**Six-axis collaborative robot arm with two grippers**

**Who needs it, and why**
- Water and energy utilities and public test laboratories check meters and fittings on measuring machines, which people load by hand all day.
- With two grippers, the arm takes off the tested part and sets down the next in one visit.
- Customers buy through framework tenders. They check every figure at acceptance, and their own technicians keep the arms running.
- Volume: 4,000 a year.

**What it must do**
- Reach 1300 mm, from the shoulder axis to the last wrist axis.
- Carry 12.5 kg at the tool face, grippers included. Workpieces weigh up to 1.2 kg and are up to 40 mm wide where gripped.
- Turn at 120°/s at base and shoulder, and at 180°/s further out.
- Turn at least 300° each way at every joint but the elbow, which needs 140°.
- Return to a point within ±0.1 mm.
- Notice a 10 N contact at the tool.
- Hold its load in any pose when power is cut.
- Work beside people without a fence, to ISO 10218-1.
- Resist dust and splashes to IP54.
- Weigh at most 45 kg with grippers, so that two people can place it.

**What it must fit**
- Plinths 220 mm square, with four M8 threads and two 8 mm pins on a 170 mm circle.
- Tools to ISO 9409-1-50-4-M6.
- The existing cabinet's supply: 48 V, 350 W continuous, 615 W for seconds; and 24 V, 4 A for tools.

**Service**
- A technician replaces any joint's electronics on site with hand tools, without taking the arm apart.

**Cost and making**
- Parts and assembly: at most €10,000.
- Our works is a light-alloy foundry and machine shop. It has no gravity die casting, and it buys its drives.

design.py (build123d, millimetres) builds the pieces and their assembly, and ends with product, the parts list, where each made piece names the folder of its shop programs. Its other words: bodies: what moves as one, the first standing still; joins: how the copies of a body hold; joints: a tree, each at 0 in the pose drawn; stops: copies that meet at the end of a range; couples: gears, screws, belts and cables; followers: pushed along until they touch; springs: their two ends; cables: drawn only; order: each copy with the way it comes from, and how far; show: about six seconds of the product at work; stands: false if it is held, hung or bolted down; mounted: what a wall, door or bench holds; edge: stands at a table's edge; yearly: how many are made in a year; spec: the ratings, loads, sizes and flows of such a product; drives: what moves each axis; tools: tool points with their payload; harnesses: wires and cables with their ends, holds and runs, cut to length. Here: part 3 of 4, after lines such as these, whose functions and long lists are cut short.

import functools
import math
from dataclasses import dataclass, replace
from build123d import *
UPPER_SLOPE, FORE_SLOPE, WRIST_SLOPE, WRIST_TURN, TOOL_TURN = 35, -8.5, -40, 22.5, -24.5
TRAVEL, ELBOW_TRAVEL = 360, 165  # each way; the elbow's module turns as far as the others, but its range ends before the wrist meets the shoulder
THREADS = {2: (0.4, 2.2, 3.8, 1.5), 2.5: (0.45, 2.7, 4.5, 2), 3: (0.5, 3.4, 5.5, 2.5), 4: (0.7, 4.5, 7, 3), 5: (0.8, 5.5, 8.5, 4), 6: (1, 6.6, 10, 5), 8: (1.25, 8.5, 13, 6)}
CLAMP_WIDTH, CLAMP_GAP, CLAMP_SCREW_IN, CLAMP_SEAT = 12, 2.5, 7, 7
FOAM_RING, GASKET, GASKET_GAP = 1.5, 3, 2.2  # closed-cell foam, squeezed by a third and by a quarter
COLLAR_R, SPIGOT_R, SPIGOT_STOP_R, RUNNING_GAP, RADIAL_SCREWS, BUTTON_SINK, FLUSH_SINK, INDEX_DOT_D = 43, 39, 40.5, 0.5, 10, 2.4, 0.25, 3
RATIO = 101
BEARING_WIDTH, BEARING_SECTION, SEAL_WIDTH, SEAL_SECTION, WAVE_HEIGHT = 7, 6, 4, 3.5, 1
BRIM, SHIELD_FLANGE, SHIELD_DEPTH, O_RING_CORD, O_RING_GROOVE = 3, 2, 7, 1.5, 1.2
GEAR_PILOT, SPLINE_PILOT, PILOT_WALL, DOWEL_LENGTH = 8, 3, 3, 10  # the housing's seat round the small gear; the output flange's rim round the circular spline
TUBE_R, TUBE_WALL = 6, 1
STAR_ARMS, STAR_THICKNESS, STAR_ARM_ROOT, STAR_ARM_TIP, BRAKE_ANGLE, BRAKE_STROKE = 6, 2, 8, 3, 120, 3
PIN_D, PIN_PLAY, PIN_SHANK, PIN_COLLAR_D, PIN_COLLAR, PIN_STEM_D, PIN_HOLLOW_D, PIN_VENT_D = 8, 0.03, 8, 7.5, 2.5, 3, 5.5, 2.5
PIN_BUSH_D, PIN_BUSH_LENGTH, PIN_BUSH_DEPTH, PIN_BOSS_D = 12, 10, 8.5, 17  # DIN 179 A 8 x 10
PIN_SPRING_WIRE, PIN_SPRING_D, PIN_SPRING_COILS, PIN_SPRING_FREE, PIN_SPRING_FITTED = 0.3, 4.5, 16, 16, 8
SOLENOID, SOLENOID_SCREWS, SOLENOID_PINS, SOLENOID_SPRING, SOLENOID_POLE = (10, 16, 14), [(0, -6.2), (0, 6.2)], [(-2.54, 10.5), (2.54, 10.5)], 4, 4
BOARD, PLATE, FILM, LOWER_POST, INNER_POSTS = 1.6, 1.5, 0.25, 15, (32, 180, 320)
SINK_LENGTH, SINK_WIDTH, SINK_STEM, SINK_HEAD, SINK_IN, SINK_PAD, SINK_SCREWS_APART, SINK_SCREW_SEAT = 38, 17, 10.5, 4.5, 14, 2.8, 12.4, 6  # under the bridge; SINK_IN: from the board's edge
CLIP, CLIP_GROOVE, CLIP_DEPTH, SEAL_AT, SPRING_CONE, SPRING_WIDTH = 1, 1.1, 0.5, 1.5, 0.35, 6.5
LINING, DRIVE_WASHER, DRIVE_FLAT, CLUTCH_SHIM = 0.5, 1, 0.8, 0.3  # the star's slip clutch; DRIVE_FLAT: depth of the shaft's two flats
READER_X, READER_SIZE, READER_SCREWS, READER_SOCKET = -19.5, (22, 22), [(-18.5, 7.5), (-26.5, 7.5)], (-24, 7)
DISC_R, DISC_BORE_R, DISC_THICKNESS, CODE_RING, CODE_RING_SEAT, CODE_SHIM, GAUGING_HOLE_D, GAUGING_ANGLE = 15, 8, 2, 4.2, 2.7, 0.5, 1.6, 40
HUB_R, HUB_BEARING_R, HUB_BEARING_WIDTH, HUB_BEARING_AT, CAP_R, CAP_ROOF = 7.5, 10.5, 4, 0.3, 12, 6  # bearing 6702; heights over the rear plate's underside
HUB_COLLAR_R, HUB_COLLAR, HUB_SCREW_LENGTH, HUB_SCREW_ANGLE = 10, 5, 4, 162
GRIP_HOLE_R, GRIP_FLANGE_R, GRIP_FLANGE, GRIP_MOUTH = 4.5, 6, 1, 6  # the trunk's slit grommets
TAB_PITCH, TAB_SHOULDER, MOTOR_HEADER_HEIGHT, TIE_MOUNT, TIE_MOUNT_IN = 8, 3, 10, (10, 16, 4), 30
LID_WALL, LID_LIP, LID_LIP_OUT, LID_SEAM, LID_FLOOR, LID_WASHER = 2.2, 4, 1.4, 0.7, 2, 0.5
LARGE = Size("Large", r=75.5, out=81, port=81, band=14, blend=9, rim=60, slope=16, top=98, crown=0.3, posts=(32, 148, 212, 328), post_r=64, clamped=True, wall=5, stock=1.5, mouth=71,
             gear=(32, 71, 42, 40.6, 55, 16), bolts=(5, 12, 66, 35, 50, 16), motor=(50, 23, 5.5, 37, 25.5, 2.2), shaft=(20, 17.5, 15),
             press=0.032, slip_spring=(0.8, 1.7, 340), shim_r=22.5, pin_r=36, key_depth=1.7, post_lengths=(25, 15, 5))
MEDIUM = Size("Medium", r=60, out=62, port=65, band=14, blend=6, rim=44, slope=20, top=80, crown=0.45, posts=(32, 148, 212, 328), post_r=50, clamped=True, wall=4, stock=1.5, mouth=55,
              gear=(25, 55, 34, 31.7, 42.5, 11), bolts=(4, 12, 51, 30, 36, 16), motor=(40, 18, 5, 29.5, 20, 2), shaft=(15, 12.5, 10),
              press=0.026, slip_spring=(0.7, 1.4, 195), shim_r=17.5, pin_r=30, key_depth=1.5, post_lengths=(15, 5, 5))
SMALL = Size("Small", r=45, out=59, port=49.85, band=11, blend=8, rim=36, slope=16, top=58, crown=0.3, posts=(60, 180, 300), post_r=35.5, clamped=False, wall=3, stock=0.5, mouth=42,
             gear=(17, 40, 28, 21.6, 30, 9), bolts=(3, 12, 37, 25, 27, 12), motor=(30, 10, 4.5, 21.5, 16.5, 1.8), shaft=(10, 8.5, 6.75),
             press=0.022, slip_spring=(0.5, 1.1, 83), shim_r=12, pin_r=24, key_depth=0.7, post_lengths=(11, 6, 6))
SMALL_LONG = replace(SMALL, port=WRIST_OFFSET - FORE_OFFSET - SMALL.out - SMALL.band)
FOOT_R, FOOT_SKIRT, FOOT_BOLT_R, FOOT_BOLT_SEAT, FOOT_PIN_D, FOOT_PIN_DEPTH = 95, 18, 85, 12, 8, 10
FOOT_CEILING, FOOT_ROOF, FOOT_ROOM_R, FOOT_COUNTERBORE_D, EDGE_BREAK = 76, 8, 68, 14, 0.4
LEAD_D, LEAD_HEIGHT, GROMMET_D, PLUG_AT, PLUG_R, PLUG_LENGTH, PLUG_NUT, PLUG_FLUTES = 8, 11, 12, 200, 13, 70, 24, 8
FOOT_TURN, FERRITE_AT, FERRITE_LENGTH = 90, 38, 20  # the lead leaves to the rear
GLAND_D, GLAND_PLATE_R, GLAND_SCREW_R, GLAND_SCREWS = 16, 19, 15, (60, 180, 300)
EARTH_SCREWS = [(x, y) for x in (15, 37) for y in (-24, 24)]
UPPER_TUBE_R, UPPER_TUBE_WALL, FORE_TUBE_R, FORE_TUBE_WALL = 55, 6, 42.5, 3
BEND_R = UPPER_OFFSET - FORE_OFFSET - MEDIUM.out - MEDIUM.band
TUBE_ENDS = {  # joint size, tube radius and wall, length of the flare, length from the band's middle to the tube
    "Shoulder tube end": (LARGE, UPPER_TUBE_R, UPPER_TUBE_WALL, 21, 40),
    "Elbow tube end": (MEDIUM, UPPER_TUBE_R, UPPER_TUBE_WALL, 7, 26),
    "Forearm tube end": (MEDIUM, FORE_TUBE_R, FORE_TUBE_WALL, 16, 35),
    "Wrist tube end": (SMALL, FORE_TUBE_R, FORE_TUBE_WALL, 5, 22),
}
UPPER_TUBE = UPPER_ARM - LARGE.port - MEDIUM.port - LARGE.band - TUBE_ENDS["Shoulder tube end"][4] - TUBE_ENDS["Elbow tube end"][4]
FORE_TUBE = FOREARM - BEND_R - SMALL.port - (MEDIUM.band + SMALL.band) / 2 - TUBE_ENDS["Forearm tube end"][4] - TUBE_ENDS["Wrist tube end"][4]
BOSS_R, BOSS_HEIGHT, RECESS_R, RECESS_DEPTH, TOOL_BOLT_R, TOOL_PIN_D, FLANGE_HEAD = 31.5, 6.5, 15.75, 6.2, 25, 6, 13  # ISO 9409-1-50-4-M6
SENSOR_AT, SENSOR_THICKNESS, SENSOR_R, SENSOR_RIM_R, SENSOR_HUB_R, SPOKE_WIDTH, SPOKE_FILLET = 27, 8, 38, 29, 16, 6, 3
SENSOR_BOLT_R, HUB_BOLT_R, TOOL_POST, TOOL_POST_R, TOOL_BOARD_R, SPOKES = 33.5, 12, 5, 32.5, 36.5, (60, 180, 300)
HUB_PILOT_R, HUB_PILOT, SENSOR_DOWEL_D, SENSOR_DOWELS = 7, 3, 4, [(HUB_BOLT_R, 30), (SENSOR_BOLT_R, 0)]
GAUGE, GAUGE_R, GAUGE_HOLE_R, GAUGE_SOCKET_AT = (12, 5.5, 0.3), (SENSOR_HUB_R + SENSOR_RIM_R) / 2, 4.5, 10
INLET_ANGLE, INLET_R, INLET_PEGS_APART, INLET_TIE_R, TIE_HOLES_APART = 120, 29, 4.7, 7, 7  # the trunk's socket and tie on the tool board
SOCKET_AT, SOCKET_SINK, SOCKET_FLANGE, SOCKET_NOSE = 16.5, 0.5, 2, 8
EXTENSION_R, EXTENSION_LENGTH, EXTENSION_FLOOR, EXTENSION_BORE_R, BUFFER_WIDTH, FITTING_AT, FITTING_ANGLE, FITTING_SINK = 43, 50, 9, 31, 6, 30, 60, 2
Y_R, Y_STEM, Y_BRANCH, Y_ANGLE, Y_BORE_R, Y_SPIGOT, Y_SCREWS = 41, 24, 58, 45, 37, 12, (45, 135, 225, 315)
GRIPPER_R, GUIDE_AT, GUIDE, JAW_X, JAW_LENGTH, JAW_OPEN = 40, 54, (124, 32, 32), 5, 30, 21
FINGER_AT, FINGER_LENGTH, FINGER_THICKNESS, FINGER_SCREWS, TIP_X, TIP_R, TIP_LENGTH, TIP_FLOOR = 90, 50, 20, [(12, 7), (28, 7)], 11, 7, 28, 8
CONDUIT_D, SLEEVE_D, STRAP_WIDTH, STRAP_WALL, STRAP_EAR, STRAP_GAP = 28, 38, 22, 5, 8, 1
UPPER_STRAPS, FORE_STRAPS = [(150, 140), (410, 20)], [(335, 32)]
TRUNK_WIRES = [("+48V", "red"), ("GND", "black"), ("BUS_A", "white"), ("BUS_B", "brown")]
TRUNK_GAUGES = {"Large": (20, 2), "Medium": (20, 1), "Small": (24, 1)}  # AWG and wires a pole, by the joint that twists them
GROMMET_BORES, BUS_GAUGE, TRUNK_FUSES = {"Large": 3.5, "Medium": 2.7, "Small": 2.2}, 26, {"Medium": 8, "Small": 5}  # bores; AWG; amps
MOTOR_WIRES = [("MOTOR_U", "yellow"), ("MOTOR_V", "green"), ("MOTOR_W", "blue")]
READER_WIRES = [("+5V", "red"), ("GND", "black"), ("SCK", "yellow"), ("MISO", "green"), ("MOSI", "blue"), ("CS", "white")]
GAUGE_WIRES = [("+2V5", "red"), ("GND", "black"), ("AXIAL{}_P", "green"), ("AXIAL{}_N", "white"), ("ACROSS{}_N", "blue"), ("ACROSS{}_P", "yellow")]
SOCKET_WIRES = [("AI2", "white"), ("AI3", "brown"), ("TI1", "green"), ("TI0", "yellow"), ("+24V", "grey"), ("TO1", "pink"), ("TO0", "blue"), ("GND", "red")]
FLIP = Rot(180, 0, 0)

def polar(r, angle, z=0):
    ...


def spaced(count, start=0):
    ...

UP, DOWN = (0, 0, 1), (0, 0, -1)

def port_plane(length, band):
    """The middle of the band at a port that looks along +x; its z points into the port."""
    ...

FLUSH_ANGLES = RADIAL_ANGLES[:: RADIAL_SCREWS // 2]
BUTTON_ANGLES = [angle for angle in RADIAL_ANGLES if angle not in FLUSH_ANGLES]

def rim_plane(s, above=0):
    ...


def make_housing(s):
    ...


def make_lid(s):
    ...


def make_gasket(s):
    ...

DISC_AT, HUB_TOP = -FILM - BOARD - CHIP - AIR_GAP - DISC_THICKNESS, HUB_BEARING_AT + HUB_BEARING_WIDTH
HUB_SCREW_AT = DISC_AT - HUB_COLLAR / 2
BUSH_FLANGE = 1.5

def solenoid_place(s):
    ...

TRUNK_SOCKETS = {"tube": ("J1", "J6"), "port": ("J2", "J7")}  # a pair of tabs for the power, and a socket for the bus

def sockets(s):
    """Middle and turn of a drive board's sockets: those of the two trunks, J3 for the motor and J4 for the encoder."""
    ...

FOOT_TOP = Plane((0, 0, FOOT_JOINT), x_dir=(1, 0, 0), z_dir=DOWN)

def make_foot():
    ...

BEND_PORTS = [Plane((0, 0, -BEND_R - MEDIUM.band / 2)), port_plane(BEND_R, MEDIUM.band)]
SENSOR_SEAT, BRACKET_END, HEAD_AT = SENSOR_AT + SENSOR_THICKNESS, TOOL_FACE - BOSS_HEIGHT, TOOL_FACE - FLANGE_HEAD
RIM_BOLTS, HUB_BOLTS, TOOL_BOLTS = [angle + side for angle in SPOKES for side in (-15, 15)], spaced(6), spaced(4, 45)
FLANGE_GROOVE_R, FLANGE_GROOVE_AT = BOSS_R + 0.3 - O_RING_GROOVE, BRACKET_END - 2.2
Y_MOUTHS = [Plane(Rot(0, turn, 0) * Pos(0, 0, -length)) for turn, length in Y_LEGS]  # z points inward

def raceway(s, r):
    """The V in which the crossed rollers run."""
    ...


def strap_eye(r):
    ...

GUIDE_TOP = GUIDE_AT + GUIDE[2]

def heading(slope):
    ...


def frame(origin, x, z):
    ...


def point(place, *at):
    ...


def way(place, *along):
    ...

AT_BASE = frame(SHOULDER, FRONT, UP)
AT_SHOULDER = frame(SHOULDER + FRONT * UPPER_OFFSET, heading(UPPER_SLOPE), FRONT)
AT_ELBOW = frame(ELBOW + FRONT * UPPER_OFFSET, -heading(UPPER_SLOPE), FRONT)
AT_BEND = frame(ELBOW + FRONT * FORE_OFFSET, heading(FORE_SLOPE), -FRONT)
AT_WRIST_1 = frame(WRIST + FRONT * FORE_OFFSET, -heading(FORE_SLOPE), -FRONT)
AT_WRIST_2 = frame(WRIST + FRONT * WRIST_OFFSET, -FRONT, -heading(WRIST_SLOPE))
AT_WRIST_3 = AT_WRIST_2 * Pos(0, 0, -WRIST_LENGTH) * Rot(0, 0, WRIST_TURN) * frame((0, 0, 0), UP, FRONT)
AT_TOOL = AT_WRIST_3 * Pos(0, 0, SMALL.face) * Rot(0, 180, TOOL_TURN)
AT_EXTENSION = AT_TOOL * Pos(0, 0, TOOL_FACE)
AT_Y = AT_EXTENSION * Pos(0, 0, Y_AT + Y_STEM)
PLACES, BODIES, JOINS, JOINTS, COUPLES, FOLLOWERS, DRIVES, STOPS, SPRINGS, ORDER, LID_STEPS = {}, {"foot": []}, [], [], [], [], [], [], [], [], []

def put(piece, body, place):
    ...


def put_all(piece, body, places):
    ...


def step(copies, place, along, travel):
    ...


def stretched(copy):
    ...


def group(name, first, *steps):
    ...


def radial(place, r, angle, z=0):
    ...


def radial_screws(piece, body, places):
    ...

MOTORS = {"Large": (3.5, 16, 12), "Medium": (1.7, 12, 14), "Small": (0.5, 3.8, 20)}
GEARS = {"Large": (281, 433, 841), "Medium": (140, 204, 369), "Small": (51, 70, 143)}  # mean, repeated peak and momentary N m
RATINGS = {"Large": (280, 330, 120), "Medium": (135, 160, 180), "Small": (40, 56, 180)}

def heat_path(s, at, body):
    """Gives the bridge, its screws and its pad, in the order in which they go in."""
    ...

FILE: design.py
def joint_module(name, s, at, mate, home, away, housing_moves, travel, sense):
    """Lays out one joint at `at`, with its housing on the body `home` and its output in the connection `mate`."""
    size, rotor, brake, catch, clutch, out = s.name, f"{name} rotor", f"{name} brake", f"{name} brake pin", f"{name} slip clutch", mate * FLIP * Pos(0, 0, -s.middle)
    thread, count, fixed_r, fixed_length, out_r, out_length = s.bolts
    fixed = lambda piece, z=0: put(f"{size} {piece}", home, at * Pos(0, 0, z))
    spinning = lambda piece, z=0: put(f"{size} {piece}", rotor, at * Pos(0, 0, z))
    turning = lambda piece, z=0: put(f"{size} {piece}", away, out * Pos(0, 0, z))
    post = lambda angle, z: at * Rot(0, 0, angle) * Pos(s.post_r, 0, z)
    on_posts = lambda piece, z: put_all(piece, home, [post(angle, z) for angle in s.posts])
    on_lid = lambda piece, z: put_all(piece, home, [post(angle, s.lid_boss(angle) + LID_FLOOR + z) for angle in s.posts])
    from_front, from_rear = (lambda copies: step(copies, at, DOWN, 170)), (lambda copies: step(copies, at, UP, 110))

    housing = put("Long-port housing", home, at) if s is SMALL_LONG else fixed("housing")
    stator, windings, preload = fixed("stator", s.stack), fixed("windings", s.stack), fixed("bearing spring", s.bulkhead + BEARING_WIDTH)
    shaft, magnets, keeper = spinning("motor shaft"), spinning("rotor", s.stack), spinning("bearing circlip", s.seat - CLIP)
    front, rear = ([spinning("bearing inner ring", z), fixed("bearing outer ring", z)] for z in (s.seat, s.bulkhead))
    shield, seal, o_ring = fixed("end shield", s.seat), put(f"{size} motor seal", home, at * Pos(0, 0, s.seat - SEAL_AT) * FLIP), fixed("O-ring", s.seat + 4.5)
    flexspline, spline, cam = fixed("flexspline"), turning("circular spline"), spinning("wave generator")
    gear = [spline, flexspline, fixed("cross roller outer ring"), turning("cross roller inner ring"), cam]
    # Flange sealant keeps the grease in at the gear's two bolted faces: the brim on the housing, and the output flange on the circular spline
    gear_screws = put_all(f"Screw M{thread}x{fixed_length}", home, [at * Pos(polar(fixed_r, angle, s.spline + s.gear[5])) * FLIP for angle in spaced(count, 180 / count)])
    wear, flange, flange_seal, tube = fixed("wear ring", s.face), turning("output flange"), turning("output seal", s.spline - SEAL_WIDTH - 0.5), turning("cable tube")
    bush = put("Cable bush", away, out * Pos(0, 0, s.hub - BUSH_FLANGE))
    dowel = put(f"Dowel {thread}x{DOWEL_LENGTH}", away, out * Pos(polar(out_r, 180 / count, s.spline - DOWEL_LENGTH / 2)))
    flange_screws = put_all(f"Screw M{thread}x{out_length}", away, [out * Pos(polar(out_r, angle, s.web)) * FLIP for angle in spaced(count)])
    star, friction = put(f"{size} brake star", clutch, at * Pos(0, 0, s.star)), spinning("star spring", s.spring_seat)
    linings, drivers = put_all(f"{size} lining", clutch, [at * Pos(0, 0, z) for z in s.linings]), [spinning("drive washer", z) for z in s.washers]
    shim, circlip = spinning("clutch shim", s.clip - CLUTCH_SHIM), spinning("circlip", s.clip)
    code_shim, code_ring = spinning("encoder shim", s.code_shim), spinning("motor encoder ring", s.code_ring)
    inner, inner_screws = (put_all(piece, home, [at * Rot(0, 0, angle) * Pos(s.inner_post_r, 0, z) for angle in s.inner_posts]) for piece, z in ((f"Standoff M3x{LOWER_POST}", s.deck), ("Screw M3x6", s.board + BOARD)))
    cooling = heat_path(s, at, home) if s.clamped else []
    lower, middle = on_posts(f"Standoff M3x{LOWER_POST}", s.deck), on_posts(f"Standoff M3x{s.post_lengths[0]}", s.board + BOARD)
    upper = [put(f"Standoff M3x{s.lid_post(angle)}", home, post(angle, s.plate + PLATE)) for angle in s.posts]
    board, coil = fixed("drive board", s.board), at * solenoid_place(s) * Pos(0, 0, s.board + BOARD)
    solenoid, plunger, spring = put("Brake solenoid", home, coil), put("Brake plunger", brake, coil), put("Brake spring", home, coil * Pos(0, 0, SOLENOID[2]))
    solenoid_screws = put_all("Screw M2x5", home, [coil * Pos(x, y, -BOARD) * FLIP for x, y in SOLENOID_SCREWS])
    on_deck = at * solenoid_place(s) * Pos(0, 0, s.deck)
    pin, (guide, lifter) = put("Brake pin", catch, on_deck), (put(piece, home, on_deck * Pos(0, 0, -PIN_BUSH_DEPTH)) for piece in ("Brake pin bush", "Brake pin spring"))
    on_tube = at * Pos(0, 0, s.plate) * Rot(0, 0, HUB_SCREW_ANGLE)
    hub, disc = put("Encoder hub", away, on_tube), put("Output encoder disc", away, on_tube * Pos(0, 0, DISC_AT))
    hub_screw = put(f"Set screw M3x{HUB_SCREW_LENGTH}", away, radial(on_tube, TUBE_R + HUB_SCREW_LENGTH, 0, HUB_SCREW_AT))
    cap = put("Bearing cap", home, at * Pos(0, 0, s.plate))
    steady = [put(f"Encoder bearing {which} ring", body, at * Pos(0, 0, s.plate + HUB_BEARING_AT)) for which, body in (("inner", away), ("outer", home))]
    plate, film, reader = fixed("rear plate", s.plate), put("Encoder insulator", home, at * Pos(0, 0, s.plate) * FLIP), put("Encoder board", home, at * Pos(0, 0, s.plate - FILM) * FLIP)
    reader_screws = put_all("Screw M2.5x6", home, [at * Pos(x, y, s.plate - FILM - BOARD) * FLIP for x, y in READER_SCREWS])
    reader_nuts = put_all("Nut M2.5", home, [at * Pos(x, y, s.plate + PLATE) for x, y in READER_SCREWS])
    gasket, lid = put(f"{size} lid gasket", home, at * rim_plane(s).location), fixed("lid")
    washers, lid_screws = on_lid("Sealing washer", 0), on_lid("Screw M3x6", LID_WASHER)

    JOINS.extend([[stator, housing, "glue"], [magnets, shaft, "glue"], [front[0], shaft, "press"], [rear[0], shaft, "press"], [cam, shaft, "press"], [seal, shield, "press"], [flange_seal, flange, "press"],
                  [tube, flange, "glue"], [bush, flange, "glue"], [code_ring, shaft, "glue"], *([lining, star, "glue"] for lining in linings), [disc, hub, "glue"], [solenoid, board, "solder"],
                  [front[1], shield, "glue"], [dowel, spline, "press"], [guide, housing, "glue"], [cap, plate, "glue"], [steady[0], hub, "glue"], [steady[1], cap, "glue"]])
    axis, (rated, peak, speed) = way(at, 0, 0, sense), RATINGS[size]
    JOINTS.extend([{"name": name, "type": "hinge", "on": away if housing_moves else home, "moves": home if housing_moves else away, "at": point(at, 0, 0, raceway(s, 0)[1][1]), "axis": axis, "range": travel},
                   {"name": rotor, "type": "hinge", "on": home, "moves": rotor, "at": point(at, 0, 0, s.stack), "axis": axis},
                   {"name": clutch, "type": "hinge", "on": rotor, "moves": clutch, "at": point(at, 0, 0, s.star + 1), "axis": axis, "holds_by": [drivers[0], linings[0]]},
                   {"name": brake, "type": "slide", "on": home, "moves": brake, "at": point(coil, 0, 0, 0), "axis": way(at, UP), "range": [0, BRAKE_STROKE], "holds_by": [solenoid, plunger]},
                   {"name": catch, "type": "slide", "on": home, "moves": catch, "at": point(on_deck, 0, 0, -PIN_COLLAR), "axis": way(at, UP), "range": [0, BRAKE_STROKE]}])
    FOLLOWERS.append({"joint": catch, "between": [pin, plunger], "toward": 1})
    COUPLES.append({"follows": rotor, "drive": name, "ratio": -RATIO if housing_moves else RATIO, "between": [cam, spline], "unit": True})
    DRIVES.append({"joint": name, "by": [stator, magnets], "rated": rated, "peak": peak, "speed": speed, "brake": True})
    STOPS.extend([{"joint": brake, "at": 0, "between": [plunger, solenoid]}, {"joint": brake, "at": BRAKE_STROKE, "between": [plunger, solenoid]}])
    SPRINGS.append({"copy": spring, "from": [home, point(coil, 0, 0, SOLENOID[2])], "to": [brake, point(coil, 0, 0, SOLENOID[2] + SOLENOID_SPRING)]})
    SPRINGS.append({"copy": lifter, "from": [home, point(on_deck, 0, 0, -PIN_BUSH_DEPTH)], "to": [catch, point(on_deck, 0, 0, PIN_SPRING_FITTED - PIN_BUSH_DEPTH)]})
    ORDER.extend([
        group(f"{name} shaft", shaft, from_front(magnets), from_front(front), from_front(keeper), from_rear(rear)),
        group(f"{name} shield", shield, from_rear(seal), stretched(o_ring)),
        group(f"{name} gear", gear, from_front(dowel)),  # a collet holds the circular spline's rim, so that the press doesn't load the rollers
        group(f"{name} output", flange, from_rear(flange_seal), from_rear(tube), from_front(bush)),
        group(f"{name} board", board, from_rear([solenoid, plunger, spring]), from_front(solenoid_screws)),
        group(f"{name} star", star, from_front(linings[0]), from_rear(linings[1])),
        group(f"{name} disc", hub, from_rear(disc)),
        group(f"{name} plate", plate, from_rear(cap), from_front(steady), from_front(film), from_front(reader), from_front(reader_screws), from_rear(reader_nuts), from_front(f"@{name} disc")),
        group(f"{name} module", housing, from_front([stator, windings]), from_front(preload), from_front(f"@{name} shaft"), from_front(f"@{name} shield"), from_front(f"@{name} gear"), from_front(gear_screws),
              from_front(wear), from_front(f"@{name} output"), from_front(flange_screws),
              *map(from_rear, (guide, lifter, pin, friction, drivers[0], f"@{name} star", drivers[1], shim, circlip, code_shim, code_ring, lower + inner, *cooling)),
              *map(from_rear, (f"@{name} board", middle + inner_screws, f"@{name} plate", upper)), step(hub_screw, on_tube, (1, 0, 0), HUB_SCREW_LENGTH + 2))])
    LID_STEPS.extend(step(copies, at, UP, 50) for copies in (gasket, lid, washers, lid_screws))
    return dict(name=name, s=s, at=at, home=home, housing=housing, flange=flange, board=board, reader=reader, windings=windings, cap=cap)


def connect(s, at, body, male, female, comes, side):
    """Brings `comes` to the connection along its z, from that side, and fastens and covers the connection."""
    ORDER.append(step(comes, at, (0, 0, side), 40))
    if s.clamped:
        sides = [at * Rot(0, 0, turn) for turn in (0, 180)]
        ORDER.extend(map(stretched, put_all(f"{s.name} foam ring", body, [at * Pos(0, 0, edge * (CLAMP_WIDTH + s.band) / 4 - FOAM_RING / 2) for edge in (1, -1)])))
        halves = put_all(f"{s.name} clamp half", body, sides)
        ORDER.extend(step(half, place, (0, 1, 0), 40) for half, place in zip(halves, sides))
        radial_screws("Screw M5x16", body, [place * Pos(s.r - CLAMP_SCREW_IN, CLAMP_SEAT, 0) * Rot(-90, 0, 0) for place in sides])
        JOINS.extend([half, held, "clamp"] for half in halves for held in (male, female))
    else:
        radial_screws("Countersunk screw M4x10", body, [radial(at, COLLAR_R - FLUSH_SINK - 0.02, angle) for angle in FLUSH_ANGLES])
        radial_screws("Button screw M4x8", body, [radial(at, COLLAR_R - BUTTON_SINK, angle) for angle in BUTTON_ANGLES])
        ORDER.append({"put": [put("Slide ring", body, at)], "in_place": "wound"})
    ORDER.append(stretched(put(f"{s.name} flat ring", body, at)))


def link_tube(name, body, length, ends):
    """Gives its two ends, and its two tie mounts with their places."""
    places, (_, r, wall, _, start) = [at * FLIP for _, at in ends], TUBE_ENDS[ends[0][0]]
    first, last = (put(piece, body, place) for (piece, _), place in zip(ends, places))
    tube = put(name, body, places[0] * Pos(0, 0, start))
    seats = [places[0] * frame((r - wall, 0, start + z), (0, -1, 0), (-1, 0, 0)) for z in (TIE_MOUNT_IN, length - TIE_MOUNT_IN)]
    mounts = put_all("Tie mount", body, seats)
    JOINS.extend([*([end, tube, "weld"] for end in (first, last)), *([mount, tube, "glue"] for mount in mounts)])
    ORDER.append(group(name.lower(), tube, step(first, places[0], DOWN, 30), step(last, places[1], DOWN, 30),
                       *({"put": [mount], "path": [way(seat, 0, 0, r / 2), way(seat, 0, side * 90, 0)]} for mount, seat, side in zip(mounts, seats, (-1, 1)))))
    return (first, last), list(zip(mounts, seats))


def port_of(s, at):
    return at * port_plane(s.port, s.band).location


def either_way(angle, travel=TRAVEL):
    return [-travel - angle, travel - angle]


AT_FOOT = Rot(0, 0, FOOT_TURN)
AT_GLAND = AT_FOOT * Pos(0, 0, FOOT_CEILING - PLATE) * FLIP
AT_LEAD, AT_PLUG = AT_FOOT * Pos(0, 0, LEAD_HEIGHT) * Rot(0, 90, 0), AT_FOOT * Pos(PLUG_AT, 0, PLUG_R) * Rot(0, 90, 0)
foot, gland = put("Foot", "foot", AT_FOOT), put("Cable gland", "foot", AT_GLAND)
gland_plate, gland_screws = put("Gland plate", "foot", AT_GLAND * FLIP), put_all("Screw M3x6", "foot", [AT_GLAND * Pos(polar(GLAND_SCREW_R, angle)) for angle in GLAND_SCREWS])
earth_screws = put_all("Button screw M4x8", "foot", [AT_FOOT * Pos(x, y, FOOT_CEILING + FOOT_ROOF) for x, y in EARTH_SCREWS])
sleeve, ferrite, plug = put("Lead sleeve", "foot", AT_LEAD * Pos(0, 0, FOOT_R)), put("Ferrite", "foot", AT_LEAD * Pos(0, 0, FOOT_R - FERRITE_AT)), put("Base plug", "foot", AT_PLUG)
JOINS.extend([[sleeve, foot, "snap"], [ferrite, sleeve, "snap"]])
ORDER.extend([{"put": [foot]}, *(step(copies, AT_GLAND, UP, 80) for copies in (gland_plate, gland_screws, gland)), step(earth_screws, AT_FOOT, UP, 20),
              step(sleeve, AT_LEAD, UP, 45), step(ferrite, AT_LEAD, DOWN, 40), step(plug, AT_LEAD, UP, 30)])

on_foot, on_tool = AT_FOOT * FOOT_TOP.location, AT_TOOL * Pos(0, 0, SMALL.band / 2)
into_bend, out_of_bend = (AT_BEND * port.location for port in BEND_PORTS)
base_port, shoulder_port, elbow_port = port_of(LARGE, AT_BASE), port_of(LARGE, AT_SHOULDER), port_of(MEDIUM, AT_ELBOW)
wrist_1_port, wrist_2_port, wrist_3_port = port_of(SMALL, AT_WRIST_1), port_of(SMALL_LONG, AT_WRIST_2), port_of(SMALL, AT_WRIST_3)

base = joint_module("base", LARGE, AT_BASE, on_foot, "shoulder link", "foot", True, either_way(0), 1)
connect(LARGE, on_foot, "foot", base["flange"], foot, "@base module", -1)
shoulder = joint_module("shoulder", LARGE, AT_SHOULDER, base_port, "upper arm", "shoulder link", True, either_way(UPPER_SLOPE - 180), 1)
connect(LARGE, base_port, "shoulder link", shoulder["flange"], base["housing"], "@shoulder module", -1)
upper_ends, upper_ties = link_tube("Upper tube", "upper arm", UPPER_TUBE, [("Shoulder tube end", shoulder_port), ("Elbow tube end", elbow_port)])
connect(LARGE, shoulder_port, "upper arm", upper_ends[0], shoulder["housing"], "@upper tube", -1)
elbow = joint_module("elbow", MEDIUM, AT_ELBOW, into_bend, "upper arm", "forearm", False, either_way(FORE_SLOPE - UPPER_SLOPE, ELBOW_TRAVEL), 1)
connect(MEDIUM, elbow_port, "upper arm", upper_ends[1], elbow["housing"], "@elbow module", 1)
bend = put("Elbow bend", "forearm", AT_BEND)
connect(MEDIUM, into_bend, "forearm", elbow["flange"], bend, bend, 1)
fore_ends, fore_ties = link_tube("Forearm tube", "forearm", FORE_TUBE, [("Forearm tube end", out_of_bend), ("Wrist tube end", wrist_1_port)])
connect(MEDIUM, out_of_bend, "forearm", fore_ends[0], bend, "@forearm tube", -1)
wrist_1 = joint_module("wrist 1", SMALL, AT_WRIST_1, wrist_2_port, "forearm", "wrist 1 link", False, either_way(WRIST_SLOPE - FORE_SLOPE - 90), -1)
connect(SMALL, wrist_1_port, "forearm", fore_ends[1], wrist_1["housing"], "@wrist 1 module", 1)
wrist_2 = joint_module("wrist 2", SMALL_LONG, AT_WRIST_2, wrist_3_port, "wrist 1 link", "wrist 2 link", False, either_way(-90 - WRIST_TURN), -1)
connect(SMALL, wrist_2_port, "wrist 1 link", wrist_1["flange"], wrist_2["housing"], "@wrist 2 module", 1)
wrist_3 = joint_module("wrist 3", SMALL, AT_WRIST_3, on_tool, "wrist 2 link", "tool", False, either_way(TOOL_TURN), -1)
connect(SMALL, wrist_3_port, "wrist 2 link", wrist_2["flange"], wrist_3["housing"], "@wrist 3 module", 1)
MODULES = [base, shoulder, elbow, wrist_1, wrist_2, wrist_3]

AT_SENSOR = AT_TOOL * Pos(0, 0, SENSOR_AT) * FLIP  # z points back toward the wrist

AT_SOCKET, AT_FITTING = radial(AT_TOOL, SMALL.r - SOCKET_SINK, 0, SOCKET_AT), radial(AT_EXTENSION, EXTENSION_R - FITTING_SINK, FITTING_ANGLE, FITTING_AT)


def tool_end():
    on_sensor = lambda piece, r, angles, z=0: put_all(piece, "tool", [AT_SENSOR * Rot(0, 0, angle) * Pos(r, 0, z) for angle in angles])
    bracket, flange, seal = put("Tool bracket", "tool", AT_TOOL), put("Tool flange", "tool", AT_TOOL), put("Flange O-ring", "tool", AT_TOOL * Pos(0, 0, FLANGE_GROOVE_AT))
    sensor, gauges = put("Force sensor", "tool", AT_TOOL * Pos(0, 0, SENSOR_AT)), on_sensor("Strain gauge", GAUGE_R, SPOKES)
    rim, hub = on_sensor("Screw M4x14", SENSOR_BOLT_R, RIM_BOLTS), on_sensor("Screw M4x14", HUB_BOLT_R, HUB_BOLTS)
    posts, board, screws = on_sensor(f"Standoff M3x{TOOL_POST}", TOOL_POST_R, SPOKES), put("Tool board", "tool", AT_SENSOR * Pos(0, 0, TOOL_POST)), on_sensor("Screw M3x5", TOOL_POST_R, SPOKES, TOOL_POST + BOARD)
    dowels = put_all(f"Dowel {SENSOR_DOWEL_D}x{DOWEL_LENGTH}", "tool", [AT_TOOL * Pos(polar(r, angle, SENSOR_SEAT - DOWEL_LENGTH / 2)) for r, angle in SENSOR_DOWELS])
    JOINS.extend([*([gauge, sensor, "glue"] for gauge in gauges), [dowels[0], flange, "press"], [dowels[1], bracket, "press"]])
    inside = lambda copies: step(copies, AT_SENSOR, UP, 50)
    ORDER.extend([group("tool flange", flange, stretched(seal), inside(dowels[0])),
                  group("tool end", bracket, inside(dowels[1]), inside(sensor), inside(gauges), inside(rim), step("@tool flange", AT_TOOL, UP, 30), *map(inside, (hub, posts, board, screws)),
                        *(step(put(piece, "tool", AT_SOCKET), AT_SOCKET, UP, 20) for piece in ("Tool socket", "Socket cap")))])
    connect(SMALL, on_tool, "tool", wrist_3["flange"], bracket, "@tool end", 1)


def gripper(name, mouth):
    at = AT_Y * mouth.location * FLIP
    body, guide, sides, jaws, steps = put("Gripper body", "tool", at * Rot(0, 0, GRIPPER_TURNS[name])), put("Gripper guide", "tool", at * Rot(0, 0, GRIPPER_TURNS[name])), (name, f"{name} second jaw"), [], []
    for side, turn in zip(sides, (0, 180)):
        place = at * Rot(0, 0, GRIPPER_TURNS[name] + turn)
        tip = place * Pos(TIP_X, 0, FINGER_AT + FINGER_LENGTH)
        jaws.append(put("Gripper jaw", side, place))
        screws = put_all("Screw M4x14", side, [place * Pos(x, FINGER_THICKNESS / 2 + 5, FINGER_AT + y) * Rot(-90, 0, 0) for x, y in FINGER_SCREWS])
        steps += [step(put("Finger", side, place * Pos(0, -FINGER_THICKNESS / 2, FINGER_AT) * frame((0, 0, 0), (1, 0, 0), (0, 1, 0))), place, UP, 30), step(screws, place, (0, 1, 0), 25),
                  step(put("Fingertip", side, tip), place, UP, 20), step(put("Screw M5x16", side, tip * Pos(0, 0, TIP_FLOOR)), place, UP, 45)]
        JOINTS.append({"name": side, "type": "slide", "on": "tool", "moves": side, "at": point(place, JAW_X + JAW_LENGTH / 2, 0, GUIDE_TOP - 9), "axis": way(place, 1, 0, 0), "range": [TIP_R - TIP_X, JAW_OPEN]})
    COUPLES.append({"follows": sides[1], "drive": name, "ratio": 1, "between": jaws[::-1], "unit": True})
    DRIVES.append({"joint": name, "by": [guide, jaws[0]], "rated": 130, "peak": 185, "speed": 75, "brake": True})
    ORDER.extend([group(name, [body, guide, *jaws], *steps), step(f"@{name}", at, UP, 30)])


GRIPPER_TURNS = {"gripper A": 0, "gripper B": 90}


def hand():
    ahead = lambda copies: ORDER.append(step(copies, AT_EXTENSION, UP, 80))
    ahead(put("Dowel pin", "tool", AT_EXTENSION * Pos(TOOL_BOLT_R, 0, -5.7)))  # m6 in H7, shut in between two blind holes
    ahead(put("Extension", "tool", AT_EXTENSION))
    ahead(put_all("Screw M6x16", "tool", [AT_EXTENSION * Pos(polar(TOOL_BOLT_R, angle, EXTENSION_FLOOR)) for angle in TOOL_BOLTS]))
    radial_screws("Conduit fitting", "tool", [AT_FITTING])
    ORDER.append(stretched(put("Buffer ring", "tool", AT_EXTENSION * Pos(0, 0, EXTENSION_LENGTH))))
    ahead(put("Y adapter", "tool", AT_Y))
    for name, mouth in zip((None, *GRIPPER_TURNS), Y_MOUTHS):
        if name:
            gripper(name, mouth)
        radial_screws("Countersunk screw M4x10", "tool", [radial(AT_Y * mouth.location, Y_R - FLUSH_SINK - 0.02, angle, Y_SPIGOT / 2) for angle in Y_SCREWS])


def straps(link, body, r, origin, slope, stations):
    """Straps on a tube; gives the conduit's way through their eyes."""
    eyes = []
    for along, angle in stations:
        at = frame(origin + heading(slope) * along, heading(slope + 90), heading(slope)) * Rot(0, 0, -angle)
        saddle, cap = put(f"{link} strap saddle", body, at), put(f"{link} strap cap", body, at * Rot(0, 0, 180))
        ORDER.extend([step(saddle, at, (1, 0, 0), 20), step(cap, at, (-1, 0, 0), 20)])
        radial_screws("Screw M5x16", body, [at * Pos(-STRAP_EAR, side * (r + 10), 0) * Rot(0, -90, 0) for side in (-1, 1)])
        JOINS.extend([half, f"{link} tube-1", "clamp"] for half in (saddle, cap))
        eyes.append(at * Pos(strap_eye(r), 0, 0))
    return eyes


def grommets(module, **trunks):
    """One grips the trunk that leaves the hollow shaft, the other the trunk from the port. They are closed with each joint at the middle of its travel."""
    s, at = module["s"], module["at"]
    for side, panel, place in (("tube", module["cap"], at * Pos(0, 0, s.plate + CAP_ROOF)), ("port", module["board"], at * Pos(s.notch_r, 0, s.board))):
        grommet = put(f"{trunks[side]} trunk grommet", module["home"], place)
        JOINS.append([grommet, panel, "snap"])
        ORDER.append(step(grommet, at, UP, 20))
        module[side] = dict(gauge=TRUNK_GAUGES[trunks[side]], hold={"by": grommet, "after": grommet, "at": point(place, 0, 0, BOARD / 2), "along": way(at, UP)})


tool_end()
for module, before in zip(MODULES, [base, *MODULES]):
    grommets(module, tube=module["s"].name, port=before["s"].name)
ORDER.extend(LID_STEPS)
hand()
EYES = [*straps("Upper", "upper arm", UPPER_TUBE_R, AT_SHOULDER.position, UPPER_SLOPE, UPPER_STRAPS), *straps("Forearm", "forearm", FORE_TUBE_R, AT_BEND.position, FORE_SLOPE, FORE_STRAPS)]

# Wiring
# Rails: 48 V, 7.3 A (the controller allows 12.8 A for seconds), through the base plug and on from board to board. Mains, a 12 A fuse and the brake resistor are in the
#        controller's cabinet. Where the trunk gets thinner it has a fuse: F1, 8 A on the elbow's board and 5 A on the wrists'. F2 guards each board's converters and brake.
#        On each drive board 12 V, 1 A (gate drivers of bridge and brake), 5 V, 0.6 A (encoders) and 3.3 V (logic). On the tool board 24 V, 1 A, for the tool socket, and 2.5 V for the gauges.
# Stop:  the cabinet cuts the 48 V. The gate drivers and both of the brake's switches hang on a switched 12 V, which a comparator opens under 40 V, more than a coasting motor gives,
#        and over 56 V, when a braking one lifts the rail; the board's second processor, which checks angle, speed and current, opens it too.
# Motor: three half bridges of its joint's board, J3, motor leads.   Brake: soldered at J5, on 48 V through Q7 and Q8 in series, 0.67 A to pull in and 0.13 to hold.   Motor encoder: a chip on that board's underside.
# Output encoder: its own board, encoder lead, J4.   Force sensor: three gauges, their leads, J3 to J5 of the tool board.   Tool socket: its leads, J2 of the tool board.
# Grippers: 24 V, 1.5 A each, and RS-485 from the cabinet, through the conduit.   The trunk's white and brown pair is the joints' RS-485 bus.
# Twist: the trunk's wires lie loose and side by side in each cable tube, straight at the middle of the joint's travel. The stretch on the axis alone (157, 133 and 114 long)
#        takes 2290, 1240 and 3160 degrees a metre at the ends of the travel, where AWG20 bears 2547 and AWG24 3438. Up to the elbow each pole is two wires, in twin-crimp terminals.
# Earth: the base lead's green-yellow core ends on a masked spot of the foot, its screen in the gland; the connections' faces are masked, and carry it on.
HARNESSES = []
MOTOR_LEADS, ENCODER_LEADS = {"Large": 105, "Medium": 90, "Small": 70}, {"Large": 45, "Medium": 28, "Small": 24}  # free lengths
MOTOR_CRESTS = {"Large": 33, "Medium": 29, "Small": 24}  # of the leads' loop, over the board
BRANCHES = {"Large": {"tube": (70, 85), "port": (46, 50)}, "Medium": {"tube": (55, 70), "port": (40, 50)}, "Small": {"tube": (38, 55), "port": (40, 50)}}  # from a grommet: power, bus


def harness(name, after, ends, length, points, wires, **run):
    first, last = ends
    HARNESSES.append({"name": name, "after": after, "ends": ends, "runs": [{"via": [first, length, *points, last], **run}],
                      "wires": [[net, f"{first}.{pin}", f"{last}.{pin}", f"AWG{gauge} PTFE flex {colour}", amps] for pin, (net, colour, gauge, amps) in enumerate(wires, 1)]})
    return HARNESSES[-1]


def socket(board, ref):
    """The contacts of a unit's own leads pass its hole without their housing."""
    return {"board": board, "ref": ref, "fitted_in_place": True, "keyed": "polarised"}


def trunk_end(module, side, name):
    """Push-on terminals and a two-pole plug, which pass the hollow shaft as they are, and their two branches from the grommet."""
    s, at, board = module["s"], module["at"], module["board"]
    power, bus = TRUNK_SOCKETS[side]
    (x, y), turn = sockets(s)[power]
    plugged = {"after": module[side]["hold"]["by"]}
    ends = {f"{name} power": {"on": board, "by": "spade 4.8", "at": point(at, x, y, s.board + BOARD + TAB_SHOULDER), "out": way(at, UP), "row": way(at, polar(1, turn)), "pitch": TAB_PITCH} | plugged,
            f"{name} bus": {"board": board, "ref": bus, "keyed": "polarised; both bus sockets of a board carry the same nets"} | plugged}
    start, crest = Vector(0 if side == "tube" else s.notch_r, 0), min(s.top - LID_WALL - 2, s.plate + 19) if side == "tube" else s.board + 24
    runs = [{"via": [name, length, point(at, (start + sockets(s)[ref][0]) / 2 + (0, 0, crest)), end], **cover}
            for end, ref, length, cover in zip(ends, (power, bus), BRANCHES[s.name][side], ({}, {"cover": "twisted"}))]
    way_out = [(0, 0, s.board), (0, 0, s.seat), (0, 0, s.hub)] if side == "tube" else [(s.notch_r + 2, 0, s.board - 14), (s.port, 0, 6)]
    return dict(ends=ends, holds={name: module[side]["hold"]}, runs=runs, way=[point(at, p) for p in way_out], pins=[f"{end}.{pin}" for end in ends for pin in (1, 2)], gauge=module[side]["gauge"])


def trunk(name, after, first, last, main, amps, ties=()):
    power, count = first["gauge"]
    sizes = [(power, count, amps / count)] * 2 + [(BUS_GAUGE, 1, 0.05)] * 2
    holds = {f"tie {k}": {"tie": mount, "at": point(seat, 0, 0, TIE_MOUNT[2] + 2), "along": way(seat, 0, 1, 0)} for k, (mount, seat) in enumerate(ties, 1)}
    HARNESSES.append({"name": name, "after": after, "ends": first["ends"] | last["ends"], "holds": first["holds"] | holds | last["holds"],
                      "runs": [*first["runs"], *main, *last["runs"]],
                      "wires": [[net, start, end, f"AWG{gauge} PTFE flex {colour}", load] for (net, colour), start, end, (gauge, many, load) in zip(TRUNK_WIRES, first["pins"], last["pins"], sizes) for _ in range(many)]})
    return HARNESSES[-1]


def joint_wiring(module):
    name, s, at, board = (module[k] for k in ("name", "s", "at", "board"))
    notch, (_, y), (_, amps, gauge) = s.board_r - 2.5, sockets(s)["J3"][0], MOTORS[s.name]
    winding = {"on": module["windings"], "by": "lead", "at": point(at, polar(s.lead_r, s.lead_angle, s.bulkhead - 2)), "out": way(at, UP), "row": way(at, polar(1, s.lead_angle + 90)), "pitch": 2.5 if s.clamped else 1.8}
    route = (polar(s.lead_r, s.lead_angle, s.deck - 6), polar((s.lead_r + notch) / 2, s.lead_angle, s.deck + 2), polar(notch, s.lead_angle, s.board), polar(notch, s.lead_angle, s.board + 14),
             (polar(notch, s.lead_angle) + (0, y)) * 0.47 + (0, 0, s.board + MOTOR_CRESTS[s.name]))
    header = {"on": board, "by": "MR60", "at": point(at, 0, y, s.board + BOARD + MOTOR_HEADER_HEIGHT), "out": way(at, UP), "row": way(at, 1, 0, 0), "fitted_in_place": True, "keyed": "polarised"}  # J3
    terminal = header if s.clamped else socket(board, "J3")
    harness(f"{name} motor leads", f"@{name} board", {"winding": winding, "drive": terminal}, MOTOR_LEADS[s.name], [point(at, p) for p in route],
            [(*wire, gauge, amps) for wire in MOTOR_WIRES], dressed=True)
    harness(f"{name} encoder lead", f"@{name} plate", {"drive": {"board": board, "ref": "J4"}, "encoder": {"board": module["reader"], "ref": "J1"}}, ENCODER_LEADS[s.name],
            [point(at, READER_SOCKET[0], -15 - s.post_lengths[0] / 2, (s.board + s.plate) / 2)], [(*wire, 30, 0.06) for wire in READER_WIRES])


for module in MODULES:
    joint_wiring(module)

ROOF = FOOT_CEILING + FOOT_ROOF
in_base = trunk_end(base, "tube", "out")
in_foot = dict(ends={"jacket": {"by": "strip", "at": [0, 0, ROOF - 1], "along": UP},
                     "earth": {"on": foot, "by": "ring M4", "at": point(AT_FOOT, *EARTH_SCREWS[-1], ROOF), "out": way(AT_FOOT, -Vector(EARTH_SCREWS[-1]).normalized()), "row": UP, "after": earth_screws[-1]},
                     "plug": {"on": plug, "drawn": plug, "by": "M23 6", "at": point(AT_PLUG, 0, 0, 0), "out": way(AT_PLUG, DOWN)}},
               holds={"gland": {"by": gland, "at": point(AT_GLAND, 0, 0, 9), "along": UP}, "sleeve": {"by": sleeve, "at": point(AT_LEAD, 0, 0, FOOT_R - 13), "along": way(AT_LEAD, UP)}},
               runs=[["plug", 119, "sleeve", 120, point(AT_FOOT, 14, 0, LEAD_HEIGHT + 12), "gland", 17.5, "jacket"], ["jacket", 42, "earth"]], pins=[f"jacket.{pin}" for pin in range(1, 5)])
lead = trunk("base lead", "@base module", in_base, in_foot, [["out", 190, *in_base["way"], "jacket"]], 7.3)
lead["wires"].append(["PE", "jacket.5", "earth.1", "AWG16 PTFE flex green-yellow"])
lead["cables"] = [{"kind": "3x1.5 + (2x0.14) screened robot cable", "d": LEAD_D, "from": "plug", "to": "jacket",
                   "cores": [[net, str(pin), str(pin), f"{colour} {area} mm2", amps] for pin, ((net, colour), area, amps) in
                             enumerate(zip([*TRUNK_WIRES, ("PE", "green-yellow")], (1.5, 1.5, 0.14, 0.14, 1.5), (7.3, 7.3, 0.05, 0.05, 0)), 1)]}]

round_the_bend = [point(AT_BEND, 0.3 * BEND_R, 0, -0.2 * BEND_R), point(AT_BEND, BEND_R + 20, 0, 20)]
TRUNKS = [(base, "port", shoulder, "tube", [], [220], 7.3), (shoulder, "port", elbow, "port", upper_ties, [135, 340, 125], 7.3), (elbow, "tube", wrist_1, "port", fore_ties, [330, 345, 105], 5),
          (wrist_1, "tube", wrist_2, "port", [], [175], 4), (wrist_2, "tube", wrist_3, "port", [], [165], 3)]  # from, to, ties on the way, free lengths, amps
for giver, leaves, taker, arrives, ties, lengths, amps in TRUNKS:
    first, last = trunk_end(giver, leaves, "in"), trunk_end(taker, arrives, "out")
    start, end = ["in", lengths[0], *first["way"], *round_the_bend * (giver is elbow)], [*last["way"][::-1], "out"]
    main = [[*start, "tie 1"], {"via": ["tie 1", lengths[1], "tie 2", lengths[2], *end], "cover": "twisted"}] if ties else [start + end]
    after = ties[-1][0] if ties else f"@{taker['name']} module"  # a tube's trunk is tied in while both its ends are open
    trunk(f"{taker['name']} trunk", after, first, last, main, amps, ties)

on_inlet, in_wrist_3 = AT_SENSOR * Rot(0, 0, INLET_ANGLE) * Pos(INLET_TIE_R, 0, TOOL_POST + BOARD + 1.7), trunk_end(wrist_3, "tube", "in")
in_tool = dict(ends={"out": {"board": "Tool board-1", "ref": "J1"}}, holds={"tie": {"tie": "Tool board-1", "at": point(on_inlet, 0, 0, 0), "along": way(on_inlet, 1, 0, 0)}},
               runs=[["tie", 11, "out"]], pins=[f"out.{pin}" for pin in range(1, 5)])
trunk("tool trunk", "Small flat ring-3", in_wrist_3, in_tool, [["in", 140, *in_wrist_3["way"], "tie"]], 0.7)
for k, place in enumerate(PLACES["Strain gauge"], 1):
    harness(f"gauge {k} leads", "Tool board-1", {"board": {"board": "Tool board-1", "ref": f"J{k + 2}", "keyed": "each lead reaches its own socket only"},
                                                 "gauge": {"on": f"Strain gauge-{k}", "by": "lead", "at": point(place, 0, 0, GAUGE[2]), "out": way(place, UP), "row": way(place, 1, 0, 0), "pitch": 0.7}},
            34, [point(place, 0, 0, TOOL_POST + BOARD), point(place, 0, GAUGE_SOCKET_AT / 2, 17)], [(net.format(k), colour, 32, 0.005) for net, colour in GAUGE_WIRES])
harness("tool socket leads", "Tool socket-1", {"board": socket("Tool board-1", "J2"), "socket": {"on": "Tool socket-1", "by": "lead", "at": point(AT_SOCKET, 0, 0, -7), "out": way(AT_SOCKET, DOWN), "row": way(AT_SENSOR, 0, 1, 0), "pitch": 0.9}},
        19, [], [(*wire, 26, 1 if wire[0] in ("+24V", "GND") else 0.1) for wire in SOCKET_WIRES])

GRIPPER_CORES = [[net, str(pin), str(pin), colour, amps] for pin, (net, colour, amps) in enumerate((("+24V", "brown", 1.5), ("GRIP_A", "white", 0.05), ("GND", "blue", 1.5), ("GRIP_B", "black", 0.05)), 1)]
for k, (name, side) in enumerate(zip(GRIPPER_TURNS, (-3, 3))):
    back = PLACES["Gripper body"][k]
    HARNESSES.append({"name": f"{name} cable", "after": "Y adapter-1",
                      "ends": {"conduit": {"by": "open", "body": "tool", "at": point(AT_FITTING, 0, side, 24), "out": way(AT_FITTING, DOWN)},
                               "gripper": {"on": f"Gripper body-{k + 1}", "by": "Micro-Fit 2x2", "row": way(back, 1, 0, 0), "at": point(back, 0, 0, 1 - Y_SPIGOT), "out": way(back, DOWN)}},
                      "runs": [["conduit", 145, point(AT_FITTING, 0, side, -16), point(AT_Y, polar(2 * side, FITTING_ANGLE + 90, -Y_STEM + 8)), "gripper"]],
                      "cables": [{"kind": "4x0.25 robot cable", "d": 4.5, "from": "conduit", "to": "gripper", "cores": GRIPPER_CORES}]})

# The conduit, from the bench over the three straps and round the wrist to the extension. It has slack for the work, not for every axis's two turns;
# the gripper cables run on inside it to the cabinet, and are listed only as far as its fitting
CONDUIT = [("foot", (150, -125, CONDUIT_D / 2), (-1, 0.3, 0)), ("shoulder link", (66, -92, 105), (0, 0, 1)), ("upper arm", EYES[0]), ("upper arm", (200, -92, 335), (0, 0, 1)),
           ("upper arm", (228, -122, 432), (0.6, -0.3, 0.7)), ("upper arm", EYES[1]), ("upper arm", (350, -128, 570), (0.4, 0.15, 0.9)), ("upper arm", (425, -105, 660), (0.9, 0.25, 0.2)),
           ("forearm", (558, -55, 624), (0.85, 0.3, -0.4)), ("forearm", (670, -25, 573), (0.9, 0.2, -0.3)), ("forearm", EYES[2]), ("forearm", (915, 22, 540), (0.9, 0.4, -0.1))]
WRIST_LOOP = [("forearm", (1020, 66, 370), (0.5, 0, -0.85)), ("wrist 1 link", (1180, 5, 272), (0.9, -0.45, 0)), ("wrist 2 link", (1248, -70, 328), (0.1, -0.5, 0.85)),
              ("wrist 2 link", (1180, -178, 474), (-0.35, -0.93, 0)), ("wrist 2 link", (1197, -262, 366), (0.45, -0.4, -0.8)), ("tool", (1238, -305, 255), (0, -0.3, -0.95))]


def through(body, at, along=None):
    return [body, list(at), list(along)] if along else [body, point(at, 0, 0, 0), way(at, UP)]


CABLES = [{"d": across, "finish": "black plastic", "through": [through(*stop) for stop in stops]}
          for across, stops in ((CONDUIT_D, [*CONDUIT, WRIST_LOOP[0]]), (SLEEVE_D, [*WRIST_LOOP, ("tool", AT_FITTING * Pos(0, 0, 26) * FLIP)]))]



def made(name, material, finish, **more):
    return {name: {"folder": name.lower().replace(" ", "_").replace("-", "_"), "material": material, "finish": finish, **more}}


def bought(name, sold_as, material, finish, grams, **more):
    return {name: {"bought": sold_as, "material": material, "finish": finish, "grams": grams, **more}}


def thread_of(d, start, end, male=False, pitch=None):
    return {"male": male, "d": d, "pitch": pitch or THREADS[d][0], "from": list(start), "to": list(end)}


ALLOY, STRONG_ALLOY, BRIGHT, GREY, DARK = "aluminium 6061-T6", "aluminium 7075-T6", "aluminium", "#85888b paint", "#54595f plastic"
GRAMS = {  # stator, windings, rotor; flexspline, outer and inner ring, circular spline, wave generator; motor bearing; code ring
    "Large": (540, 175, 435, 290, 960, 620, 480, 300, 33, 18),
    "Medium": (260, 100, 228, 150, 480, 300, 200, 130, 25, 12),
    "Small": (90, 50, 54, 65, 180, 140, 110, 70, 18, 17),
}


def joint_pieces(s):
    n, g, (journal, nose, _), (thread, count, _, _, out_r, _) = s.name, GRAMS[s.name], s.shaft, s.bolts
    sheet, free, newtons = s.slip_spring
    motor = f"frameless torque motor {2 * s.motor[0]:g} x {s.motor[1]}, bore {2 * s.motor[4]:g}, 48 V, {MOTORS[n][0]} N m at {MOTORS[n][1]} A"
    gear = f"strain wave reducer, high-torque hat unit {s.gear[0]} with sealed crossed roller bearing, {RATIO} to 1, {GEARS[n][0]} N m mean, {GEARS[n][1]} peak, {GEARS[n][2]} momentary"
    bearing = f"thin section ball bearing {2 * journal} x {2 * s.bearing_r} x {BEARING_WIDTH}, radial, sealed"
    seal = lambda r: f"rotary shaft seal {2 * r:g} x {2 * (r + SEAL_SECTION):g} x {SEAL_WIDTH}, type G, nbr"
    return [
        made(f"{n} housing", "aluminium A356" if s.clamped else "aluminium A380", GREY),
        made(f"{n} lid", "PC-ABS", DARK),
        made(f"{n} lid gasket", "foam", "black foam"),
        made(f"{n} flat ring", "rubber NBR", "black rubber"),
        made(f"{n} wear ring", "acetal (POM)", "white plastic"),
        made(f"{n} output flange", STRONG_ALLOY, BRIGHT),
        made(f"{n} end shield", ALLOY, BRIGHT),
        made(f"{n} motor shaft", "alloy steel 42CrMo4", "steel"),
        made(f"{n} cable tube", "stainless steel 304", "stainless steel"),
        made(f"{n} brake star", "steel C45", "blackened steel"),
        made(f"{n} drive washer", "stainless spring steel 301", "stainless steel"),
        made(f"{n} rear plate", "aluminium 5052-H32", BRIGHT),
        made(f"{n} drive board", "FR4", "green"),
        *([made(f"{n} clamp half", STRONG_ALLOY, BRIGHT), made(f"{n} foam ring", "foam", "black foam")] if s.clamped else []),
        bought(f"{n} stator", motor, "laminated silicon steel", "steel", g[0]),
        bought(f"{n} windings", motor, "copper, potted", "copper", g[1]),
        bought(f"{n} rotor", motor, "steel ring with neodymium magnets", "nickel", g[2]),
        bought(f"{n} flexspline", gear, "alloy steel", "bright steel", g[3]),
        bought(f"{n} cross roller outer ring", gear, "bearing steel", "grey steel", g[4]),
        bought(f"{n} cross roller inner ring", gear, "bearing steel", "bright steel", g[5]),
        bought(f"{n} circular spline", gear, "ductile iron", "grey steel", g[6], threads=[thread_of(thread, polar(out_r, a, s.spline), polar(out_r, a, s.spline + s.gear[5] - 1)) for a in spaced(count)]),
        bought(f"{n} wave generator", gear, "bearing steel", "bright steel", g[7]),
        bought(f"{n} bearing outer ring", bearing, "bearing steel", "ground steel", g[8] * 0.6),
        bought(f"{n} bearing inner ring", bearing, "bearing steel", "ground steel", g[8] * 0.4),
        bought(f"{n} bearing spring", f"wave spring washer for a {2 * s.bearing_r} bore, 2.5 free, 60 N at 1", "spring steel", "steel", 1, flexible=True),
        bought(f"{n} star spring", f"disc spring {2 * (nose + SPRING_WIDTH):g} x {2 * nose + 0.2:g} x {sheet}, {free} free, {newtons} N at {sheet + SPRING_CONE:g}", "spring steel", "steel", round(0.37 * nose * sheet)),
        bought(f"{n} lining", f"dry friction lining, ring {2 * (nose + SPRING_WIDTH):g} x {2 * nose + 0.5:g} x {LINING}, resin-bonded aramid, friction 0.35", "phenolic laminate", "brown", round(0.04 * nose, 1)),
        bought(f"{n} clutch shim", f"shim ring DIN 988, {2 * nose:g} x {2 * s.shim_r:g} x {CLUTCH_SHIM}, chosen from 0.1 to 0.5", "spring steel", "steel", round(0.08 * nose, 1)),
        bought(f"{n} encoder shim", f"laminated shim ring {2 * nose - 1:g} x {2 * nose + 4:g}, layers of 0.05, peeled from 1 to about {CODE_SHIM}", "stainless steel 304", "stainless steel", round(0.065 * nose, 1)),
        bought(f"{n} trunk grommet", f"slit strain relief grommet for a {2 * GRIP_HOLE_R:g} mm hole, bore {GROMMET_BORES[n]}, {BOARD} mm panel", "rubber EPDM", "black rubber", 0.3),
        bought(f"{n} bearing circlip", f"external snap ring for a {2 * journal} shaft, 1 thick", "spring steel", "blackened steel", journal / 9, flexible=True),
        bought(f"{n} circlip", f"external snap ring for a {2 * nose:g} shaft, 1 thick", "spring steel", "blackened steel", nose / 9, flexible=True),
        bought(f"{n} motor seal", seal(journal), "rubber NBR", "black rubber", 3),
        bought(f"{n} output seal", seal(nose), "rubber NBR", "black rubber", 3),
        bought(f"{n} O-ring", f"O-ring {2 * (s.pilot_r - O_RING_GROOVE):g} x {O_RING_CORD}, nbr", "rubber NBR", "black rubber", 0.5),
        bought(f"{n} motor encoder ring", f"axial magnetic encoder ring {2 * s.code_ring_r:g} on a hub for a {2 * nose - 1:g} shaft, absolute, two tracks", "stainless steel 430", "black", g[9]),
    ]


CAP_SCREWS = [(2, 5), (2.5, 6), (3, 5), (3, 6), (3, 12), (3, 25), (4, 14), (4, 16), (4, 30), (5, 16), (5, 35), (6, 16)]
STANDOFFS, DOWELS = (5, 6, 11, 15, 25), (3, 4, 5)
ENCODER_BEARING = f"thin section ball bearing {2 * HUB_R:g} x {2 * HUB_BEARING_R:g} x {HUB_BEARING_WIDTH}, radial, shielded"
SOLENOID_UNIT = "board-mounted push solenoid, 72 ohm, stroke 3, with return spring; 2 N at the open gap on a 48 V pulse, holds 2 N on 1.3 W, 2 W continuous"
GRIPPER_UNIT = "servo gripper, parallel, with self-locking rack drive, 24 V, stroke 50, 185 N"
PIECES = [
    *(piece for s in (LARGE, MEDIUM, SMALL) for piece in joint_pieces(s)),
    *(made(name, ALLOY, BRIGHT) for name in ("Foot", "Upper tube", "Forearm tube", *TUBE_ENDS, "Tool bracket", "Extension", "Fingertip")),
    *(made(name, STRONG_ALLOY, BRIGHT) for name in ("Tool flange", "Force sensor")),
    *(made(name, "FR4", "green") for name in ("Encoder board", "Tool board")),
    made("Long-port housing", "aluminium A380", GREY),
    made("Elbow bend", "aluminium A356", GREY),
    made("Y adapter", "aluminium A356", "#dcdcd6 paint"),
    made("Slide ring", "PTFE", "white plastic", flexible=True),
    made("Buffer ring", "rubber NBR", "black rubber"),
    made("Gland plate", "stainless steel 304", "stainless steel"),
    made("Brake pin", "case-hardening steel 16MnCr5", "blackened steel"),
    made("Brake pin spring", "spring steel", "steel"),
    made("Encoder hub", ALLOY, BRIGHT),
    made("Encoder insulator", "PET", "white plastic"),
    made("Heat bridge", "aluminium 6063-T6", BRIGHT),
    made("Bearing cap", "PC-ABS", "black plastic"),
    made("Cable bush", "PC-ABS", "black plastic"),
    made("Finger", ALLOY, "black anodised aluminium"),
    *({f"Screw M{d}x{length}": {"bought": f"ISO4762 M{d}x{length}"}} for d, length in CAP_SCREWS),
    {"Button screw M4x8": {"bought": "ISO7380 M4x8 with thread lock"}},  # both kinds of radial screw come pre-coated
    {"Countersunk screw M4x10": {"bought": "ISO10642 M4x10 with thread lock"}},
    {f"Set screw M3x{HUB_SCREW_LENGTH}": {"bought": f"ISO4026 M3x{HUB_SCREW_LENGTH}"}},
    {"Nut M2.5": {"bought": "ISO4032 M2.5"}},
    {"Dowel pin": {"bought": "ISO2338 6x12"}},
    *({f"Dowel {d}x{DOWEL_LENGTH}": {"bought": f"ISO2338 {d}x{DOWEL_LENGTH}"}} for d in DOWELS),
    bought("Brake pin bush", f"hardened guide bush DIN 179 A, {PIN_D} x {PIN_BUSH_D} x {PIN_BUSH_LENGTH}", "bearing steel", "ground steel", 4.9),
    bought("Encoder bearing outer ring", ENCODER_BEARING, "bearing steel", "ground steel", 2),
    bought("Encoder bearing inner ring", ENCODER_BEARING, "bearing steel", "ground steel", 1.4),
    bought("Gap pad", f"thermal gap pad {SINK_LENGTH} x {SINK_WIDTH} x 3, very soft, insulating, 3 W/mK, adhesive on one side", "silicone", "grey rubber", 5),
    bought("Tie mount", "cable tie mount for bonding, 10 x 16", "PA6", "white plastic", 0.6),
    bought("Sealing washer", "captive nylon washer 3 x 6 x 0.5", "PA6", "black plastic", 0.01),
    *(bought(f"Standoff M3x{n}", f"male-female hexagon standoff M3 x {n} + 6, 5.5 across flats, brass", "brass", "nickel", 0.3 + 0.2 * n,
             threads=[thread_of(3, (0, 0, 0), (0, 0, -6), True), thread_of(3, (0, 0, n), (0, 0, max(1, n - 7)))]) for n in STANDOFFS),
    bought("Output encoder disc", "axial magnetic encoder disc 30 x 16, absolute, two tracks", "stainless steel 430", "black", 7),
    bought("Brake solenoid", SOLENOID_UNIT, "zinc steel", "zinc steel", 11, threads=[thread_of(2, (x, y, 0), (x, y, 4.5)) for x, y in SOLENOID_SCREWS]),
    bought("Brake plunger", SOLENOID_UNIT, "nickel-plated steel", "steel", 3),
    bought("Brake spring", SOLENOID_UNIT, "spring steel", "steel", 0.1, flexible=True),
    bought("Strain gauge", "foil strain gauge, two full bridges of 1 kilohm, with leads", "polyimide", "copper", 0.1),
    bought("Flange O-ring", "O-ring 61 x 1.5, nbr", "rubber NBR", "black rubber", 0.4),
    bought("Tool socket", "circular connector M8 A, 8 pins, panel, front mount, sealed, 30 V, 1.5 A, with leads", "brass", "nickel", 6,
           threads=[thread_of(8, (0, 0, 0), (0, 0, -7), True, 0.5), thread_of(8, (0, 0, SOCKET_FLANGE), (0, 0, SOCKET_NOSE), True, 1)]),
    bought("Socket cap", "protective cap for an M8 x 1 circular connector", "PA6", "white plastic", 0.3, threads=[thread_of(8, (0, 0, SOCKET_FLANGE), (0, 0, SOCKET_NOSE + 2), pitch=1)]),
    bought("Cable gland", "brass EMC cable gland M16 x 1.5 for an 8 mm screened cable", "brass", "nickel", 25, threads=[thread_of(16, (0, 0, 0), (0, 0, -8), True, 1.5)]),

    bought("Lead sleeve", "strain relief sleeve for an 8 mm cable, 12 mm hole", "rubber EPDM", "black rubber", 5),
    bought("Ferrite", "ferrite sleeve 20 x 12 x 20", "ferrite", "black", 20),
    bought("Base plug", "circular cable plug M23, 6 pins, straight, 28 A", "brass", "nickel", 110),
    bought("Conduit fitting", "swivel conduit fitting M20 x 1.5 for a 28 mm conduit", "PA6", "black plastic", 25, threads=[thread_of(20, (0, 0, 0), (0, 0, -12), True, 1.5)]),
    *(piece for link, r in (("Upper", UPPER_TUBE_R), ("Forearm", FORE_TUBE_R)) for piece in (
        bought(f"{link} strap saddle", f"conduit clamp saddle for a {2 * r:g} mm tube, with brass inserts", "PA6", "white plastic", r, threads=[thread_of(5, (STRAP_GAP / 2, y, 0), (STRAP_EAR, y, 0)) for y in (-r - 10, r + 10)]),
        bought(f"{link} strap cap", f"conduit clamp cap for a {2 * r:g} mm tube", "PA6", "white plastic", r * 0.6))),
    bought("Gripper body", GRIPPER_UNIT, "aluminium", "black paint", 720, threads=[thread_of(4, polar(Y_BORE_R, a, -Y_SPIGOT / 2), polar(Y_BORE_R - 8, a, -Y_SPIGOT / 2)) for a in Y_SCREWS]),
    bought("Gripper guide", GRIPPER_UNIT, "aluminium", "#8e9294 paint", 180),
    bought("Gripper jaw", GRIPPER_UNIT, "steel", "blackened steel", 60),
]


def copies(name, piece):
    return [place * piece for place in PLACES[name]]


if __name__ == "__main__":
    assembly = Compound(children=[
        *copies("Foot", make_foot()),  # Foot
        *copies("Large housing", make_housing(LARGE)),  # Large housing
        *copies("Large lid", make_lid(LARGE)),  # Large lid
        *copies("Large lid gasket", make_gasket(LARGE)),  # Large lid gasket
